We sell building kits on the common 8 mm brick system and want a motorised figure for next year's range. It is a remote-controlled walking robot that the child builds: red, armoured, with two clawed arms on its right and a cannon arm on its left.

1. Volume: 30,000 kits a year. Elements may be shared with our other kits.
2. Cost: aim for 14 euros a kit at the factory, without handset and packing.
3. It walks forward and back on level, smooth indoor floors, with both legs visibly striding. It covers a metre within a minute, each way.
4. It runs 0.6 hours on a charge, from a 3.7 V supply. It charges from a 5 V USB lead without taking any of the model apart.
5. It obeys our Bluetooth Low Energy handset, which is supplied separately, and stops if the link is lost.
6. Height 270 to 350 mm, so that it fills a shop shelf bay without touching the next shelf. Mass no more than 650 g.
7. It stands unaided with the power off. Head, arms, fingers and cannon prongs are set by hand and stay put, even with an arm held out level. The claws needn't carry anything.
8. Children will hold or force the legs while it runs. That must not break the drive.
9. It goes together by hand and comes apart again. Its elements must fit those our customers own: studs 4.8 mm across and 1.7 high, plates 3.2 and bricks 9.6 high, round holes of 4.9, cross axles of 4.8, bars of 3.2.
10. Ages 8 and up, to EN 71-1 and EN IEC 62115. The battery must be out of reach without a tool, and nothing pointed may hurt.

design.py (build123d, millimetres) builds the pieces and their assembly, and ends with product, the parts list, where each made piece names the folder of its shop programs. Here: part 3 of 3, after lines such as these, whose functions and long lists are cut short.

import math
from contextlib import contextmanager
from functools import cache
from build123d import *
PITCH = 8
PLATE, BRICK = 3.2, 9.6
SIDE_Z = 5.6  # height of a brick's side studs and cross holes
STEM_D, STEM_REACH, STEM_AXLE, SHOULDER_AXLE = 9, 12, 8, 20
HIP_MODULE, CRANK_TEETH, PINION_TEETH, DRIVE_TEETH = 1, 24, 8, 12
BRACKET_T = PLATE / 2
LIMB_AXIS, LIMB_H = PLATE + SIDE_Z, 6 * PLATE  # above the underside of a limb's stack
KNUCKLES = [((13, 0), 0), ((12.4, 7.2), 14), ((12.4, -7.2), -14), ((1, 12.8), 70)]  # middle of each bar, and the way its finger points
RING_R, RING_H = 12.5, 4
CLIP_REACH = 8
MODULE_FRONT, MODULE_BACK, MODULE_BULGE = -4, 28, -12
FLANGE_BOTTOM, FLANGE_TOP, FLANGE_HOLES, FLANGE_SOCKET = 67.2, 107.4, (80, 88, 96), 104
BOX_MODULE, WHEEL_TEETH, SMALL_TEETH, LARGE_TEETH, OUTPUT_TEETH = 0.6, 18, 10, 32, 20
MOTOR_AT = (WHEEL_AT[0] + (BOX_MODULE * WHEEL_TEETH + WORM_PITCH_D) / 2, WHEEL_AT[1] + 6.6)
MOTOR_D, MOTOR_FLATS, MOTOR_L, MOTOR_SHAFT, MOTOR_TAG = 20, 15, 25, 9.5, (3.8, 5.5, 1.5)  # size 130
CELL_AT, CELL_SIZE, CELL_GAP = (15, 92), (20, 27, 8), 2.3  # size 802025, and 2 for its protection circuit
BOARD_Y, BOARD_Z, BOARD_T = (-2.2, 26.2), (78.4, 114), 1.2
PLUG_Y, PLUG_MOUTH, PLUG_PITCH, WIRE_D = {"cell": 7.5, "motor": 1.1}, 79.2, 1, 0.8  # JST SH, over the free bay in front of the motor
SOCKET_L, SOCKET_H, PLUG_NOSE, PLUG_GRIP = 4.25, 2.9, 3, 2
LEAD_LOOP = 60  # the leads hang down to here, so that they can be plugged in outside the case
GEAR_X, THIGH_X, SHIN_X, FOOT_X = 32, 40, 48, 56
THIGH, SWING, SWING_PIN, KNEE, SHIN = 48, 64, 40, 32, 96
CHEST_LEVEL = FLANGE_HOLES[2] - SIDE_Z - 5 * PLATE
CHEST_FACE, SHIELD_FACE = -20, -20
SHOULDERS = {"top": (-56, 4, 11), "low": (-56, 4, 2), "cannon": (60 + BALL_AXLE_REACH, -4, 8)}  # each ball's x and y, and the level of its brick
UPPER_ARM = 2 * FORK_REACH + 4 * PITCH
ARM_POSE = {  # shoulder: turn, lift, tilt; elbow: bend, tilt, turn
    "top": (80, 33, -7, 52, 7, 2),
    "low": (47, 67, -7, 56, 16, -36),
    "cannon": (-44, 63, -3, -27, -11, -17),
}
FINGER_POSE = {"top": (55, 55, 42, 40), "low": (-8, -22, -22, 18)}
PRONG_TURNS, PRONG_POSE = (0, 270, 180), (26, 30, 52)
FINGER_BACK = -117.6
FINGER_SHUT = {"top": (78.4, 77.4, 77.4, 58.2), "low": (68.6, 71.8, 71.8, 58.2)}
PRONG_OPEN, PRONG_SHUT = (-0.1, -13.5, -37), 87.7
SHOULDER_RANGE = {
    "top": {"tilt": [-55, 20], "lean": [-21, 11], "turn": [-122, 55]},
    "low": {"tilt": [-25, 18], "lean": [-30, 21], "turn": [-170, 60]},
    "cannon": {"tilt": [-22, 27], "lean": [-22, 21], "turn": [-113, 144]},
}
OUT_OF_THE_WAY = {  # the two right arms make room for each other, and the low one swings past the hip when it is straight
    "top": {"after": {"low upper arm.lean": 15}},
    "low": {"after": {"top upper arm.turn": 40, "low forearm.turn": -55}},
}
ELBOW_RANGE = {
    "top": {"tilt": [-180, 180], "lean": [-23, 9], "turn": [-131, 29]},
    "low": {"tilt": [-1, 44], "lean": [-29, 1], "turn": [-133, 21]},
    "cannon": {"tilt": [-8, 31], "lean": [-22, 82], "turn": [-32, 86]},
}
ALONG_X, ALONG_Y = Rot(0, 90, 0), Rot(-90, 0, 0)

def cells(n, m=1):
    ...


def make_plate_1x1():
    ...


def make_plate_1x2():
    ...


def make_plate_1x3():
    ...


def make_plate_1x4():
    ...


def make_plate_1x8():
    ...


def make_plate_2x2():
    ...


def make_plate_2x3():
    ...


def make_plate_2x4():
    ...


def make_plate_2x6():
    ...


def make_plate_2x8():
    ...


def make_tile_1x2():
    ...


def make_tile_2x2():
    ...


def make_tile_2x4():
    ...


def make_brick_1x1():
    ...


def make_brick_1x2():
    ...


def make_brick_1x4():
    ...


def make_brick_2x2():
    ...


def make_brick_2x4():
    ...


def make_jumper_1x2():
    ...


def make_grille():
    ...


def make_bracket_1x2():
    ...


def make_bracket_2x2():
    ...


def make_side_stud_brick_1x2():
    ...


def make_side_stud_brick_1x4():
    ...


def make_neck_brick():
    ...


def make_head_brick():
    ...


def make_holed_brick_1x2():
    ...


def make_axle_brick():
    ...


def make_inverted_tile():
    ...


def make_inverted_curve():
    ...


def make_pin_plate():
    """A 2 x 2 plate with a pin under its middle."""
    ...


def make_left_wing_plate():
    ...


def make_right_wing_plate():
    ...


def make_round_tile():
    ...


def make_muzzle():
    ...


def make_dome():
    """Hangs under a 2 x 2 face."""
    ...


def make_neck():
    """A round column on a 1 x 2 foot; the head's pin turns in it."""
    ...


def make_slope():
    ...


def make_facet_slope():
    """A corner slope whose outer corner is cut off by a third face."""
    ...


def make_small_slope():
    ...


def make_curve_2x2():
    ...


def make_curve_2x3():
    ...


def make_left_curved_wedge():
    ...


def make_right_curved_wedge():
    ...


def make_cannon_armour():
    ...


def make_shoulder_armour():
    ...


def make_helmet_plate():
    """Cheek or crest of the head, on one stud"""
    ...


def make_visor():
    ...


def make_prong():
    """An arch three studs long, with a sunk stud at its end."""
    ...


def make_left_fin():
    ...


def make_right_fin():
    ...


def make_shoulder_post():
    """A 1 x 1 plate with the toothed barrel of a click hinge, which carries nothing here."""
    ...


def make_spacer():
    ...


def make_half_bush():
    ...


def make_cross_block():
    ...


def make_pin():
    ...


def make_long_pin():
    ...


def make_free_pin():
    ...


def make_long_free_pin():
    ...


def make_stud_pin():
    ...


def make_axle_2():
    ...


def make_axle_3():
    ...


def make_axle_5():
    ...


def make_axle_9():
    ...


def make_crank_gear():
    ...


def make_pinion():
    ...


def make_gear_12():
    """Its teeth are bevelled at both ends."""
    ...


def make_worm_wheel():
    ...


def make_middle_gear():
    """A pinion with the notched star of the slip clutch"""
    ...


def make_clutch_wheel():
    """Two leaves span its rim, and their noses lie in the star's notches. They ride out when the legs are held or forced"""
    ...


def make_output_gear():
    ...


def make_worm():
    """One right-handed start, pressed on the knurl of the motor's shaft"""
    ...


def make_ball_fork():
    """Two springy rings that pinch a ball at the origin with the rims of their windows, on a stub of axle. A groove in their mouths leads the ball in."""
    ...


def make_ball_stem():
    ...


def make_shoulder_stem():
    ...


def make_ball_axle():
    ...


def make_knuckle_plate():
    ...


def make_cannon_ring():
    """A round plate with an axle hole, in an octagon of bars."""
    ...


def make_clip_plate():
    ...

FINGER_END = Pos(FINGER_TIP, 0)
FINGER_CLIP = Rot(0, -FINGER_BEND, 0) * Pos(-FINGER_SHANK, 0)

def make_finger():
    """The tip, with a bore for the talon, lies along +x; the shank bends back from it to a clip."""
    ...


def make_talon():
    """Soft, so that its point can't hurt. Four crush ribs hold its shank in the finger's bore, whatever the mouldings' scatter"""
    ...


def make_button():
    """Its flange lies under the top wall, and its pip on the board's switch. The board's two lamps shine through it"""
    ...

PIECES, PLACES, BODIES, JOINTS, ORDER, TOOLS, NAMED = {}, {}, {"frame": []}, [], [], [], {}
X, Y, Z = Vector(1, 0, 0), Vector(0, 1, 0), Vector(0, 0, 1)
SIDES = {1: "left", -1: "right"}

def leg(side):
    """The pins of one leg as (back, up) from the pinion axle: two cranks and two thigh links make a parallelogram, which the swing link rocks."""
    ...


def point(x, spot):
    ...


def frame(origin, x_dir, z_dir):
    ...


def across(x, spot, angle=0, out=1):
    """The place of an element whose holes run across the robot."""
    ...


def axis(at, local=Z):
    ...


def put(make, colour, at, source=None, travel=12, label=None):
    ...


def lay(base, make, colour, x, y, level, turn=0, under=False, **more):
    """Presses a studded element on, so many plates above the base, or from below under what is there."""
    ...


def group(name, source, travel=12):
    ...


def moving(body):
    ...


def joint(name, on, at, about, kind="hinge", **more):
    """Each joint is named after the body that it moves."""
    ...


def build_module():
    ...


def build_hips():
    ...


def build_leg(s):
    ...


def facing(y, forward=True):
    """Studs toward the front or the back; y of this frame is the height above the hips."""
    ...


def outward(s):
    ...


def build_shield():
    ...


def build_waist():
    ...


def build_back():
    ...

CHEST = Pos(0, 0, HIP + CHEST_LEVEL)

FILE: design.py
def build_chest_core():
    """Two rows of bricks in front of the module, with a gap for its lug, and a wall to each side that carries the shoulders"""
    lay(CHEST, make_plate_2x8, "black", 0, -12, 4)
    lay(CHEST, make_side_stud_brick_1x4, "black", 0, -16, 1, under=True)
    lay(CHEST, make_plate_1x8, "black", 0, -16, 5)
    for s in SIDES:
        lay(CHEST, make_side_stud_brick_1x2, "black", 24 * s, -16, 1, under=True)
        lay(CHEST, make_holed_brick_1x2, "black", 16 * s, -8, 5)
        lay(CHEST, make_plate_1x2, "black", 16 * s, -8, 8)
        lay(CHEST, make_side_stud_brick_1x4, "black", 16 * s, -16, 6)
        lay(CHEST, make_brick_1x2, "red", 20 * s, -12, 9, 90)
        lay(CHEST, make_brick_1x2, "black", 12 * s, -12, 9, 90)
    lay(CHEST, make_brick_1x2, "black", 0, -16, 9)
    # each right shoulder runs through two axle bricks, which plates tie to the wall above and below
    right = [(make_plate_2x3, "black", -32, 0, 5), (make_brick_1x2, "black", -36, -12, 2), *[(make_axle_brick, "black", x, 4, 2) for x in (-36, -28)],
             (make_plate_1x4, "black", -36, -4, 1), (make_brick_1x4, "grey", -36, -4, 6), (make_plate_2x4, "red", -32, -4, 9), (make_plate_2x4, "red", -32, -4, 10),
             (make_plate_1x2, "red", -28, -12, 11), (make_brick_1x2, "black", -36, -12, 11), *[(make_axle_brick, "black", x, 4, 11) for x in (-36, -28)]]
    left = [(make_plate_1x1, "black", 28, -8, 5), (make_plate_2x2, "black", 32, -4, 6), (make_axle_brick, "black", 36, -4, 3), (make_plate_1x4, "grey", 36, -4, 7),
            (make_axle_brick, "grey", 36, -4, 8), (make_brick_1x1, "red", 36, -16, 8), (make_brick_1x1, "grey", 36, 8, 8), (make_plate_1x2, "red", 28, -12, 9),
            (make_plate_1x2, "red", 28, -12, 10), (make_plate_2x4, "red", 32, -4, 11), (make_plate_1x4, "black", 36, -4, 12), (make_plate_1x4, "black", 36, -4, 13)]
    for make, colour, x, y, level in right + left:
        lay(CHEST, make, colour, x, y, level, 90, under=level < 4)
    lay(CHEST, make_plate_1x2, "black", 0, -16, 12)
    for s in SIDES:
        lay(CHEST, make_plate_2x3, "black", 20 * s, -12, 12)
    lay(CHEST, make_plate_2x4, "black", 0, -4, 13)
    lay(CHEST, make_neck, "black", 0, 0, 14, label="neck")
    for s in SIDES:
        lay(CHEST, make_plate_1x2, "black", 24 * s, -8, 13)
        lay(CHEST, make_shoulder_post, "black", 36 * s, -16, 14, 90)
        lay(CHEST, *((make_plate_1x3, "black", 36) if s > 0 else (make_plate_2x3, "black", -32)), 0, 14, 90)
        lay(CHEST, make_left_fin if s > 0 else make_right_fin, "black", 36 * s, 4, 15, outward(s))


def build_breast():
    base = facing(CHEST_FACE) * Pos(0, CHEST_LEVEL - PLATE)
    lay(base, make_plate_2x6, "red", 0, 0, 0, 90)
    for row in (-4, -12, -20):
        lay(base, make_tile_1x2, "yellow", 0, row, 1)
    for x in (-16, 0, 16):
        lay(base, make_plate_2x2, "black", x, 32, 0)
    for s in SIDES:
        lay(base, make_plate_2x3, "red", 16 * s, 12, 0, 90)
    lay(base, make_brick_2x4, "red", 0, 24, 1)
    lay(base, make_plate_1x2, "dark grey", 0, 36, 1)
    lay(base, make_tile_1x2, "dark grey", 0, 36, 2)
    for s in SIDES:
        wedge = make_left_curved_wedge if s > 0 else make_right_curved_wedge
        lay(base, make_right_wing_plate if s > 0 else make_left_wing_plate, "red", 28 * s, 16, 0, 90)
        lay(base, make_plate_1x2, "red", 32 * s, 28, 0)
        lay(base, make_small_slope, "red", 36 * s, 28, 1, outward(s))
        lay(base, make_slope, "red", 8 * s, 8, 1, -90)
        lay(base, make_facet_slope, "red", 24 * s, 8, 1, -90 if s > 0 else 180)
        lay(base, make_slope, "red", 24 * s, 24, 1, outward(s))
        lay(base, make_side_stud_brick_1x2, "black", 16 * s, 36, 1, 180)
        lay(base * Pos(16 * s, 40, PLATE + SIDE_Z) * Rot(-90, 0, 0), make_tile_1x2, "grey", 0, 0, 0)
        lay(base, make_curve_2x2, "red", 8 * s, 16, 4, -90)
        lay(base, wedge, "red", 20 * s, 16, 4, -90)
        lay(base, make_curve_2x2, "red", 16 * s, 32, 4, 90)
        lay(base, wedge, "red", 4 * s, 32, 4, 90)
    for x, _ in cells(4):
        lay(CHEST, make_curve_2x2, "red", 2 * x, -20, 13, -90)


def build_head():
    with moving("head"), group("head", Z, 10):
        pivot = lay(CHEST, make_stud_pin, "blue", 0, 0, 18)
        lay(CHEST, make_neck_brick, "black", 0, 0, 18)
        lay(CHEST, make_head_brick, "black", 0, 0, 21)
        flank = lambda level, turn: CHEST * Rot(0, 0, turn) * Pos(0, -PITCH / 2, level * PLATE + SIDE_Z) * Rot(90, 0, 0)
        for turn in (90, 270):
            lay(flank(18, turn), make_tile_1x2, "black", 0, -4, 0, 90)
            lay(flank(21, turn), make_plate_1x1, "black", 0, 0, 0)
            lay(flank(21, turn), make_helmet_plate, "black", 0, 0, 1, 90 - turn)
        lay(flank(21, 0), make_visor, "bright red", 0, 0, 0)
        lay(flank(21, 180), make_small_slope, "red", 0, 0, 0, -90)
        for level in (24, 25):
            lay(CHEST, make_plate_1x1, "black", 0, 0, level)
        lay(CHEST, make_helmet_plate, "red", 0, 0, 26, 90)
    joint("head", "frame", (CHEST * Pos(0, 0, 17 * PLATE)).position, Z, holds_by=[pivot, NAMED["neck"]])


def shoulder(arm):
    """The frame of a shoulder's ball, with x pointing away from the chest."""
    x, y, level = SHOULDERS[arm]
    return CHEST * Pos(x, y, level * PLATE + SIDE_Z) * Rot(0, 0, 180 * (x < 0))


def build_shoulders():
    for arm in ("top", "low"):
        stem = shoulder(arm) * Rot(0, 0, 180)
        with group(f"{arm} shoulder", -X, 18):
            put(make_shoulder_stem, "black", stem, label=f"{arm} ball")
            put(make_half_bush, "black", stem * Pos(STEM_REACH + 2, 0) * ALONG_X, X, 22)
    _, y, level = SHOULDERS["cannon"]
    z = CHEST_LEVEL + level * PLATE + SIDE_Z
    with group("cannon shoulder", X):  # its four gears are trim: they mesh with nothing, and the arm is set by hand
        column = lambda up: Pos(point(48, (y - PITCH, z + up)))
        put(make_axle_5, "black", column(-8))
        put(make_spacer, "white", column(-8), Z, 26)
        for up, source in ((0, Z), (-16, -Z)):
            put(make_cross_block, "white", across(48, (y, z + up), 180), source, 18)
            put(make_gear_12, "black", column(up + 8 * source.Z), source)
        put(make_axle_3, "red", across(48, (y, z - 16)), -X, 18)
        put(make_gear_12, "black", across(56, (y, z - 16)), X)
        with group("cannon ball", X, 22):
            put(make_ball_axle, "black", shoulder("cannon") * Rot(0, 0, 180), label="cannon ball")
            put(make_gear_12, "black", across(56, (y, z)), -X, 30)
        for up in (0, -16):
            put(make_half_bush, "red", across(42, (y, z + up)), -X)


def arm_frames(arm):
    """The upper arm from its shoulder, the elbow's fork, and the forearm from its elbow. A fork's cheeks lie to each side of its y."""
    turn, lift, tilt, bend, lean, twist = ARM_POSE[arm]
    upper = shoulder(arm) * Rot(turn, 0, 0) * Rot(0, lift, 0) * Rot(0, 0, tilt)
    elbow = upper * Pos(UPPER_ARM, 0) * Rot(90 * (arm == "cannon"), 0, 0)
    return upper, elbow, elbow * Rot(0, bend, 0) * Rot(0, 0, lean) * Rot(twist, 0, 0)


def build_limb(middle, front=None):
    """Bricks between plates, four studs long about this middle, with brackets that turn studs to both sides

    A hand adds a fifth row with its front brick. Gives the underside, the top and the two sides, each with x along the arm.
    """
    under = middle * Pos(0, 0, -LIMB_AXIS)
    lay(under, *((make_plate_2x3, "black", -4) if front else (make_plate_2x4, "black", 0)), 0, 0)
    lay(under, make_axle_brick, "black", -12, 0, 1, 90)
    lay(under, make_brick_2x2, "black", 0, 0, 1)
    if not front:
        lay(under, make_axle_brick, "black", 12, 0, 1, 90)
    for k in SIDES:
        for x in (-8, 8):
            lay(under, make_bracket_2x2, "black", x, -4 * k, 4, outward(k))
    if front:
        lay(under, make_brick_1x2, "black", 12, 0, 1, 90, under=True)
        for k in SIDES:
            lay(under, make_plate_1x2, "black", 16, 4 * k, 0, under=True)
        lay(under, front, "black", 20, 0, 1, 90, label="front brick")
        for k in SIDES:
            lay(under, make_bracket_1x2, "black", 20, -4 * k, 4, outward(k))
    lay(under, make_plate_2x2, "black", -8, 0, 5)
    lay(under, *((make_plate_2x3, "black", 12) if front else (make_plate_2x2, "black", 8)), 0, 5)
    return under, under * Pos(0, 0, LIMB_H), [under * Pos(0, (PITCH + BRACKET_T) * k, PITCH) * Rot(-90 * k, 0, 0) for k in (1, -1)]


def build_upper_arm(arm, upper, elbow):
    under, top, flanks = build_limb(elbow * Pos(-UPPER_ARM / 2, 0) * Rot(90 if arm == "top" else -90, 0, 0))
    put(make_ball_fork, "black", upper, -axis(upper, X), label=f"{arm} shoulder fork")
    put(make_ball_fork, "black", elbow * Rot(0, 0, 180), axis(upper, X), label=f"{arm} elbow fork")
    for k in SIDES:
        for flank in flanks:
            lay(flank, *((make_curve_2x3, "red", 12 * k) if arm == "cannon" else (make_curve_2x2, "red", 8 * k)), 0, 0, outward(k))
    if arm == "cannon":
        lay(top, make_shoulder_armour, "red", 0, 0, 0)
        lay(top, make_round_tile, "black", 0, 0, 3)
        lay(under, make_dome, "grey", 8, 0, 0, under=True)
    else:
        lay(top, make_tile_2x4, "red", 0, 0, 0)
        for k in SIDES:
            lay(under, make_inverted_tile, "red", 8 * k, 0, 0, under=True)

def build_claw(arm, fore, under, top, flanks):
    palm = fore * Pos(STEM_REACH + 5 * PITCH, 0) * frame((0, 0, 0), Y, X)
    TOOLS.append({"on": NAMED["front brick"], "at": list((palm * Pos(0, 0, PITCH)).position), "payload_kg": 0})  # the claws are ornament
    for k, flank in zip(SIDES, flanks):
        lay(flank, make_curve_2x2, "red", -8, 0, 0, 180)
        lay(flank, *((make_tile_2x2, "black") if arm == "top" and k > 0 else (make_curve_2x2, "red")), 8, 0, 0)
        lay(flank, make_grille if arm == "low" else make_tile_1x2, "black", 20, 0, 0, 90)
    lay(top, make_curve_2x2, "red", -8, 0, 0, 180)
    lay(top, make_plate_1x2, "red", 4, 0, 0, 90)
    lay(top, make_tile_1x2, "red", 4, 0, 1, 90)
    knuckles = lay(top, make_knuckle_plate, "black", 16, 0, 0)
    lay(top, make_tile_1x2, "red", 12, 0, 1, 90)
    if arm == "top":
        lay(under, make_inverted_curve, "red", -8, 0, 0, 180, under=True)
        lay(under, make_plate_1x2, "red", 4, 0, -1, 90, under=True)
        lay(under, make_inverted_curve, "red", 16, 0, 0, under=True)
    else:
        lay(palm, make_jumper_1x2, "white", 0, 0, 0)
    for k, (((x, y), splay), curl, shut) in enumerate(zip(KNUCKLES, FINGER_POSE[arm], FINGER_SHUT[arm]), 1):
        hinge = top * Pos(16 + x, y, PLATE / 2) * Rot(0, 0, splay) * Rot(0, curl, 0)
        finger, body = hinge * FINGER_CLIP.inverse(), f"{arm} finger {k}"
        with moving(body):
            copy = put(make_finger, "red", finger, axis(hinge, X), 5)
            put(make_talon, "black", finger * FINGER_END, axis(finger, X), 8)
        joint(body, f"{arm} forearm", hinge.position, axis(hinge, Y), range=[FINGER_BACK - curl, shut - curl], holds_by=[copy, knuckles])


def build_cannon(fore, under, top, flanks):
    for flank in flanks:
        lay(flank, make_cannon_armour, "red", 0, 0, 0)
    lay(top, make_plate_2x4, "red", 0, 0, 0)
    lay(top, make_plate_2x2, "red", 0, 0, 1)
    lay(top, make_round_tile, "black", 0, 0, 2)
    for k in SIDES:
        for y in (4, -4):
            lay(top, make_small_slope, "red", 12 * k, y, 1, outward(k))
    lay(under, make_plate_2x4, "red", 0, 0, -1, under=True)
    lay(under, make_plate_2x2, "red", 0, 0, -2, under=True)
    lay(under * Pos(0, 0, -2 * PLATE), make_dome, "black", 0, 0, 0, under=True)
    nose = fore * Pos(STEM_REACH + 4 * PITCH, 0) * frame((0, 0, 0), Z, X)
    put(make_axle_2, "red", nose)
    put(make_half_bush, "black", nose * Pos(0, 0, 2))
    base = nose * Pos(0, 0, 4)
    ring = put(make_cannon_ring, "black", base)
    put(make_muzzle, "grey", base * Pos(0, 0, RING_H), travel=4)
    for k, (turn, swing, wide) in enumerate(zip(PRONG_TURNS, PRONG_POSE, PRONG_OPEN), 1):
        hinge = base * Rot(0, 0, turn) * Pos(RING_R, 0, RING_H / 2) * Rot(0, -swing, 0)
        plate = hinge * Rot(0, 180, 0) * Pos(-CLIP_REACH, 0, -PLATE / 2)
        with moving(f"prong {k}"), group(f"prong {k}", axis(hinge, X), 5):
            copy = put(make_clip_plate, "yellow", plate)
            lay(plate, make_prong, "black", -2 * PITCH, 0, -5, 180, under=True)
            lay(plate, make_small_slope, "black", 0, 0, 1, 180)
        joint(f"prong {k}", "cannon forearm", hinge.position, -axis(hinge, Y), range=[wide - swing, PRONG_SHUT - swing], holds_by=[copy, ring])


def build_arm(arm):
    upper, elbow, fore = arm_frames(arm)
    with moving(f"{arm} upper arm"), group(f"{arm} upper arm", axis(upper, X), 8):
        build_upper_arm(arm, upper, elbow)
    joint(f"{arm} upper arm", "frame", upper.position, axis(shoulder(arm), X), "ball", range=SHOULDER_RANGE[arm],
          holds_by=[NAMED[f"{arm} shoulder fork"], NAMED[f"{arm} ball"]], **OUT_OF_THE_WAY.get(arm, {}))
    with moving(f"{arm} forearm"), group(f"{arm} forearm", axis(elbow, X), 8):
        under, top, flanks = build_limb(fore * Pos(STEM_REACH + 2 * PITCH, 0), {"top": make_brick_1x2, "low": make_side_stud_brick_1x2}.get(arm))
        stem = put(make_ball_stem, "black", fore, -axis(fore, X), 14)
        joint(f"{arm} forearm", f"{arm} upper arm", fore.position, axis(elbow, Y), "ball", range=ELBOW_RANGE[arm], holds_by=[NAMED[f"{arm} elbow fork"], stem])
        build_cannon(fore, under, top, flanks) if arm == "cannon" else build_claw(arm, fore, under, top, flanks)


def build():
    build_module()
    build_hips()
    for s in SIDES:
        build_leg(s)
    build_back()
    build_shield()
    build_waist()
    for s in SIDES:
        put(make_pin, "black", frame(point(16 * s, (MODULE_FRONT, FLANGE_HOLES[2])), X, -Y))
    with group("chest", -Y):
        build_chest_core()
        build_breast()
    build_shoulders()
    for arm in SHOULDERS:
        build_arm(arm)
    build_head()


@cache
def shape(make):
    return make()


def copies(name):
    return [at * shape(PIECES[name][0]) for at in PLACES[name]]


def joins():
    """Wherever a plug lies in a socket of its kind: studs, axles, shanks and the barrels of long pins are pressed in; pins, bars and balls snap."""
    def spots(which):
        return [(kind, (at * Pos(spot)).position, f"{name}-{k}") for name, places in PLACES.items() for k, at in enumerate(places, 1) for kind, spot in getattr(shape(PIECES[name][0]), which)]

    cell = lambda kind, spot: ("pin" if kind == "barrel" else kind, *(round(v + 0.013, 1) for v in spot))
    sockets = {cell(kind, spot): copy for kind, spot, copy in spots("sockets")}
    body = {copy: name for name, members in BODIES.items() for copy in members}
    found = {(copy, sockets[cell(kind, spot)], "snap" if kind in ("pin", "bar", "ball") else "press") for kind, spot, copy in spots("plugs") if cell(kind, spot) in sockets}
    return [[a, b, how] for a, b, how in sorted(found) if how == "snap" or body[a] == body[b]]


def leads():
    """Three from the cell to its plug, and two from the other plug to the motor's tags. Each is some 40 long, and hangs in a loop in front of the motor."""
    at = lambda x, y, z, run: ["frame", list(point(x, (y, z))), list(run)]
    plug_x, plug_z, cell_x = BOARD_T + SOCKET_H / 2, PLUG_MOUTH - PLUG_GRIP, -CELL_SIZE[2] / 2 - CELL_GAP
    bend = (plug_x - cell_x) / 2
    for k, colour in enumerate(("red", "black", "yellow"), -1):
        y, bay = PLUG_Y["cell"] + k * PLUG_PITCH, PLUG_Y["cell"] + (k - 2.5) * PLUG_PITCH
        yield colour, [at(cell_x, y, CELL_AT[1] - CELL_SIZE[1] / 2, -Z), at(cell_x, bay, LEAD_LOOP + 2 * bend, -Z), at(cell_x, bay, LEAD_LOOP + bend, -Z), at(cell_x + bend, bay, LEAD_LOOP, X),
                       at(plug_x, bay, LEAD_LOOP + bend, Z), at(plug_x, bay, LEAD_LOOP + 2 * bend, Z), at(plug_x, y, plug_z, Z)]
    tag_y, tag_z, bend = MOTOR_AT[0] - MOTOR_TAG[1] - 0.2, MOTOR_AT[1] + MOTOR_L + MOTOR_TAG[2] / 2, 3
    for k, colour in ((1, "red"), (-1, "black")):
        y, x = PLUG_Y["motor"] - k * PLUG_PITCH / 2, plug_x + 2 * k * bend
        yield colour, [at(plug_x, y, plug_z, -Z), at(plug_x, y, LEAD_LOOP + 2 * bend, -Z), at(plug_x + k * bend, y, LEAD_LOOP + bend, X * k), at(x, y, LEAD_LOOP + 2 * bend, Z),
                       at(x, y, tag_z - bend, Z), at(x, y + bend, tag_z, Y), at(k * MOTOR_TAG[0], tag_y, tag_z, Y)]


FINISH = {"red": "#a8141b plastic", "bright red": "#d5202a plastic", "black": "#18191b plastic", "yellow": "#f4cf1c plastic", "white": "#e6e7e6 plastic",
          "grey": "#b4b7ba plastic", "dark grey": "#77797d plastic", "blue": "#1f7fd2 plastic", "lime": "#a6c63a plastic", "clear": "clear"}
ACETAL = (make_pin, make_long_pin, make_free_pin, make_long_free_pin, make_stud_pin, make_pin_plate, make_axle_2, make_axle_3, make_axle_5, make_axle_9, make_crank_gear,
          make_gear_12, make_worm, make_middle_gear, make_clutch_wheel, make_cross_block)
NYLON = (make_pinion, make_worm_wheel, make_output_gear)
TOUGH = (make_ball_fork, make_finger, make_clip_plate, make_button)
SPRINGY = {make_ball_fork: {"flexible": True}}
MOTOR = "130 DC motor 3.7 V 1.2 W, 9000 rpm, knurled shaft"
BOUGHT = {"Motor": {"bought": MOTOR, "material": "steel", "finish": "zinc steel", "grams": 16},
          "Motor shaft": {"bought": MOTOR, "material": "steel", "finish": "stainless steel", "grams": 0.9},
          "Cell": {"bought": "lithium polymer cell 802025, 3.7 V 350 mAh, with protection circuit and thermistor", "material": "aluminium foil", "finish": "aluminium", "grams": 7.5},
          "Pad": {"bought": "self-adhesive EVA foam pad 14 x 20 x 3.2", "material": "foam", "finish": "black foam", "grams": 0.1},
          **{name: {"bought": f"JST SH {kind}, 1 A", "material": "PA6", "finish": "white plastic", "grams": 0.05}
             for name, kind in (("Cell socket", "header SM03B-SRSS-TB"), ("Motor socket", "header SM02B-SRSS-TB"), ("Cell plug", "plug SHR-03V-S"), ("Motor plug", "plug SHR-02V-S"))},
          "Gear shaft": {"bought": "ISO2338 2x20"}, "Screw": {"bought": "TAPPING 2.2x9.5"},
          "Board": {"folder": "board", "material": "FR4", "finish": "green paint"}}


def material(make):
    return "acetal (POM)" if make in ACETAL else "PA6" if make in NYLON else "PC" if make in TOUGH else "TPU" if make is make_talon else "ABS"


if __name__ == "__main__":
    build()
    assembly = Compound(children=[
        *copies("Ankle fairing a red"),  # Ankle fairing a red
        *copies("Ankle fairing b red"),  # Ankle fairing b red
        *copies("Axle 2 red"),  # Axle 2 red
        *copies("Axle 3 red"),  # Axle 3 red
        *copies("Axle 5 black"),  # Axle 5 black
        *copies("Axle 9 black"),  # Axle 9 black
        *copies("Axle 9 yellow"),  # Axle 9 yellow
        *copies("Axle brick black"),  # Axle brick black
        *copies("Axle brick grey"),  # Axle brick grey
        *copies("Ball axle black"),  # Ball axle black
        *copies("Ball fork black"),  # Ball fork black
        *copies("Ball stem black"),  # Ball stem black
        *copies("Bar plate yellow"),  # Bar plate yellow
        *copies("Beam 11 black"),  # Beam 11 black
        *copies("Beam 12 black"),  # Beam 12 black
        *copies("Beam 15 black"),  # Beam 15 black
        *copies("Beam 3 black"),  # Beam 3 black
        *copies("Beam 4 black"),  # Beam 4 black
        *copies("Beam 5 black"),  # Beam 5 black
        *copies("Beam 7 black"),  # Beam 7 black
        *copies("Beam 9 black"),  # Beam 9 black
        *copies("Belly arch red"),  # Belly arch red
        *copies("Board"),  # Board
        *copies("Bracket 1x2 black"),  # Bracket 1x2 black
        *copies("Bracket 2x2 black"),  # Bracket 2x2 black
        *copies("Brick 1x1 grey"),  # Brick 1x1 grey
        *copies("Brick 1x1 red"),  # Brick 1x1 red
        *copies("Brick 1x2 black"),  # Brick 1x2 black
        *copies("Brick 1x2 red"),  # Brick 1x2 red
        *copies("Brick 1x4 grey"),  # Brick 1x4 grey
        *copies("Brick 2x2 black"),  # Brick 2x2 black
        *copies("Brick 2x2 red"),  # Brick 2x2 red
        *copies("Brick 2x4 red"),  # Brick 2x4 red
        *copies("Button clear"),  # Button clear
        *copies("Calf guard a black"),  # Calf guard a black
        *copies("Calf guard b black"),  # Calf guard b black
        *copies("Cannon armour red"),  # Cannon armour red
        *copies("Cannon ring black"),  # Cannon ring black
        *copies("Cell"),  # Cell
        *copies("Cell plug"),  # Cell plug
        *copies("Cell socket"),  # Cell socket
        *copies("Clip plate yellow"),  # Clip plate yellow
        *copies("Clutch wheel white"),  # Clutch wheel white
        *copies("Corner slope red"),  # Corner slope red
        *copies("Crank gear dark grey"),  # Crank gear dark grey
        *copies("Cross block white"),  # Cross block white
        *copies("Cross member black"),  # Cross member black
        *copies("Cross member grey"),  # Cross member grey
        *copies("Curve 2x2 black"),  # Curve 2x2 black
        *copies("Curve 2x2 red"),  # Curve 2x2 red
        *copies("Curve 2x3 black"),  # Curve 2x3 black
        *copies("Curve 2x3 red"),  # Curve 2x3 red
        *copies("Dome black"),  # Dome black
        *copies("Dome grey"),  # Dome grey
        *copies("Facet slope red"),  # Facet slope red
        *copies("Finger red"),  # Finger red
        *copies("Fluted brick grey"),  # Fluted brick grey
        *copies("Free pin grey"),  # Free pin grey
        *copies("Gear 12 black"),  # Gear 12 black
        *copies("Gear shaft"),  # Gear shaft
        *copies("Grille black"),  # Grille black
        *copies("Grille yellow"),  # Grille yellow
        *copies("Half bush black"),  # Half bush black
        *copies("Half bush red"),  # Half bush red
        *copies("Head brick black"),  # Head brick black
        *copies("Heel block black"),  # Heel block black
        *copies("Heel mount black"),  # Heel mount black
        *copies("Helmet plate black"),  # Helmet plate black
        *copies("Helmet plate red"),  # Helmet plate red
        *copies("Hip block black"),  # Hip block black
        *copies("Holed brick 1x2 black"),  # Holed brick 1x2 black
        *copies("Holed brick 1x4 black"),  # Holed brick 1x4 black
        *copies("Inverted curve red"),  # Inverted curve red
        *copies("Inverted tile red"),  # Inverted tile red
        *copies("Jumper 1x2 white"),  # Jumper 1x2 white
        *copies("Knee fairing a red"),  # Knee fairing a red
        *copies("Knee fairing b red"),  # Knee fairing b red
        *copies("Knuckle plate black"),  # Knuckle plate black
        *copies("L beam 2x4 black"),  # L beam 2x4 black
        *copies("L beam 2x4 grey"),  # L beam 2x4 grey
        *copies("L beam 3x5 black"),  # L beam 3x5 black
        *copies("Left curved wedge red"),  # Left curved wedge red
        *copies("Left fin black"),  # Left fin black
        *copies("Left shell white"),  # Left shell white
        *copies("Left wing plate red"),  # Left wing plate red
        *copies("Long fairing a red"),  # Long fairing a red
        *copies("Long fairing b red"),  # Long fairing b red
        *copies("Long free pin blue"),  # Long free pin blue
        *copies("Long free pin grey"),  # Long free pin grey
        *copies("Long pin black"),  # Long pin black
        *copies("Long pin blue"),  # Long pin blue
        *copies("Middle gear white"),  # Middle gear white
        *copies("Motor"),  # Motor
        *copies("Motor plug"),  # Motor plug
        *copies("Motor shaft"),  # Motor shaft
        *copies("Motor socket"),  # Motor socket
        *copies("Muzzle grey"),  # Muzzle grey
        *copies("Neck black"),  # Neck black
        *copies("Neck brick black"),  # Neck brick black
        *copies("Output gear lime"),  # Output gear lime
        *copies("Pad"),  # Pad
        *copies("Pin black"),  # Pin black
        *copies("Pin blue"),  # Pin blue
        *copies("Pin plate black"),  # Pin plate black
        *copies("Pin red"),  # Pin red
        *copies("Pinion grey"),  # Pinion grey
        *copies("Plate 1x1 black"),  # Plate 1x1 black
        *copies("Plate 1x2 black"),  # Plate 1x2 black
        *copies("Plate 1x2 dark grey"),  # Plate 1x2 dark grey
        *copies("Plate 1x2 red"),  # Plate 1x2 red
        *copies("Plate 1x3 black"),  # Plate 1x3 black
        *copies("Plate 1x3 red"),  # Plate 1x3 red
        *copies("Plate 1x4 black"),  # Plate 1x4 black
        *copies("Plate 1x4 grey"),  # Plate 1x4 grey
        *copies("Plate 1x4 red"),  # Plate 1x4 red
        *copies("Plate 1x8 black"),  # Plate 1x8 black
        *copies("Plate 2x2 black"),  # Plate 2x2 black
        *copies("Plate 2x2 red"),  # Plate 2x2 red
        *copies("Plate 2x3 black"),  # Plate 2x3 black
        *copies("Plate 2x3 red"),  # Plate 2x3 red
        *copies("Plate 2x4 black"),  # Plate 2x4 black
        *copies("Plate 2x4 red"),  # Plate 2x4 red
        *copies("Plate 2x6 red"),  # Plate 2x6 red
        *copies("Plate 2x8 black"),  # Plate 2x8 black
        *copies("Prong black"),  # Prong black
        *copies("Quarter plate red"),  # Quarter plate red
        *copies("Right curved wedge red"),  # Right curved wedge red
        *copies("Right fin black"),  # Right fin black
        *copies("Right shell white"),  # Right shell white
        *copies("Right wing plate red"),  # Right wing plate red
        *copies("Roller grey"),  # Roller grey
        *copies("Round brick red"),  # Round brick red
        *copies("Round plate grey"),  # Round plate grey
        *copies("Round tile black"),  # Round tile black
        *copies("Round tile grey"),  # Round tile grey
        *copies("Screw"),  # Screw
        *copies("Shield red"),  # Shield red
        *copies("Shield top red"),  # Shield top red
        *copies("Shin panel red"),  # Shin panel red
        *copies("Shoulder armour red"),  # Shoulder armour red
        *copies("Shoulder post black"),  # Shoulder post black
        *copies("Shoulder stem black"),  # Shoulder stem black
        *copies("Side stud brick 1x2 black"),  # Side stud brick 1x2 black
        *copies("Side stud brick 1x4 black"),  # Side stud brick 1x4 black
        *copies("Slope red"),  # Slope red
        *copies("Small slope black"),  # Small slope black
        *copies("Small slope red"),  # Small slope red
        *copies("Spacer black"),  # Spacer black
        *copies("Spacer white"),  # Spacer white
        *copies("Stud pin blue"),  # Stud pin blue
        *copies("Talon black"),  # Talon black
        *copies("Tile 1x2 black"),  # Tile 1x2 black
        *copies("Tile 1x2 dark grey"),  # Tile 1x2 dark grey
        *copies("Tile 1x2 grey"),  # Tile 1x2 grey
        *copies("Tile 1x2 red"),  # Tile 1x2 red
        *copies("Tile 1x2 yellow"),  # Tile 1x2 yellow
        *copies("Tile 2x2 black"),  # Tile 2x2 black
        *copies("Tile 2x4 red"),  # Tile 2x4 red
        *copies("Toe fairing a red"),  # Toe fairing a red
        *copies("Toe fairing b red"),  # Toe fairing b red
        *copies("Toe strut black"),  # Toe strut black
        *copies("Vent red"),  # Vent red
        *copies("Visor bright red"),  # Visor bright red
        *copies("Worm wheel white"),  # Worm wheel white
        *copies("Worm white"),  # Worm white
    ])

    gears = lambda follows, drive, ratio, a, b: {"follows": follows, "drive": drive, "ratio": ratio, "between": [NAMED[a], NAMED[b]]}
    fingers = lambda curl: {f"{arm} finger {k}": curl for arm in FINGER_POSE for k in range(1, len(KNUCKLES) + 1)}
    prongs = lambda swing: {f"prong {k}": swing for k in range(1, len(PRONG_TURNS) + 1)}
    product = {
        "name": "Three-armed walking brick mech",
        "yearly": 30000,
        "pieces": {name: BOUGHT.get(name) or {"folder": make.__name__[5:], "material": material(make), "finish": FINISH[colour], **SPRINGY.get(make, {})} for name, (make, colour) in PIECES.items()},
        "bodies": BODIES,
        "joins": joins() + [[NAMED["worm"], NAMED["motor shaft"], "press"], [NAMED["pad"], NAMED["cell"], "glue"]]
        + [[NAMED[f"{which} socket"], NAMED[other], how] for which in PLUG_Y for other, how in (("board", "solder"), (f"{which} plug", "press"))],
        "joints": JOINTS,
        "loops": [{"between": [f"{side} {a}", f"{side} {b}"], "at": list(point(x * s, leg(s)[pin] - Vector(ahead, 0))), "axis": [1, 0, 0]} for s, side in SIDES.items()
                  for a, b, x, pin, ahead in (("swing link", "rear thigh", SHIN_X, "swing", 0), ("front thigh", "knee link", THIGH_X, "knee", KNEE), ("front shin", "foot", FOOT_X, "ankle", KNEE))],
        "couples": [
            gears("pinion axle", "rear crank", -CRANK_TEETH / PINION_TEETH, "left pinion", "left rear crank"),
            gears("front crank", "pinion axle", -PINION_TEETH / CRANK_TEETH, "left front crank", "left pinion"),
            gears("upper crank", "front crank", -1, "left upper crank", "left front crank"),
            gears("output gear", "pinion axle", -DRIVE_TEETH / OUTPUT_TEETH, "output gear", "drive gear"),
            gears("middle gear", "output gear", -OUTPUT_TEETH / SMALL_TEETH, "middle gear", "output gear"),
            gears("worm wheel", "middle gear", -LARGE_TEETH / SMALL_TEETH, "worm wheel", "clutch wheel"),
            gears("motor shaft", "worm wheel", -WHEEL_TEETH, "worm", "worm wheel"),
        ],
        # Over 207:1 at 35% efficiency, the motor's rated 0.8 mN m gives 0.058 N m at the cranks. Walking asks 0.01, and for moments 0.05 at 30 rpm, or up to 0.07 at 35.
        # The peak is where the clutch slips, at 0.55 A; a cell that is down to 3.3 V still gives 0.7 A through motor, bridge, shunt and fuse, or 0.16 N m
        "drives": [{"joint": "rear crank", "by": [NAMED["motor"], NAMED["motor shaft"]], "rated": 0.058, "peak": 0.12, "speed": 210}],
        "tools": TOOLS,
        # It shuffles, and needs no control to stand: both feet stay down, the body rocks 5 degrees, and the shorter leg holds by its braked roller: some 60 mm a turn forward, and 45 back
        "balances": True,
        # Rails: cell 3.7 V, 0.9 A, through its protection circuit and a 0.5 A resetting fuse; USB 5 V, 0.25 A, to the TP4056 charger;
        # 3.0 V, 0.05 A, from a TLV70030 to the ATtiny814 controller, the RN4871 radio and the bridge's logic.
        # The motor (0.33 A rated, 0.9 A at the start) hangs on a DRV8837 bridge (1.8 A) by the two-wire plug (1 A); the cell, and its thermistor for the charger, come by the three-wire plug.
        # The controller takes the radio's commands, works the bridge, and stops the motor after a second above 0.4 A.
        # The button's switch, on the board, turns the 3.0 V rail on and off, and with it the drive. The controller's program isn't part of this design.
        "cables": [{"d": WIRE_D, "finish": f"{colour} plastic", "through": through} for colour, through in leads()],
        "order": ORDER,
        "show": [
            {"move": {"head": 40, "top upper arm.turn": 35, "low upper arm.turn": 25, **fingers(-50)}, "seconds": 0.6},
            {"move": {"rear crank": 720}, "seconds": 4, "steady": True},
            {"move": {"head": -35, "top upper arm.turn": 40, "top forearm.turn": -50, "low upper arm.turn": 35, "low forearm.turn": -45,
                      "cannon upper arm.turn": -50, "cannon forearm.turn": 40, **prongs(-25)}, "seconds": 0.9},
            {"move": {**fingers(15), **prongs(25)}, "seconds": 0.4},
            {"move": {"head": 0, **{f"{arm} {limb}.turn": 0 for arm in SHOULDERS for limb in ("upper arm", "forearm")}, **fingers(0), **prongs(0)}, "seconds": 0.9},
        ],
        "spec": {"size": [None, None, 310], "grams": 500, "volts": 3.7, "run_hours": 0.6},
    }
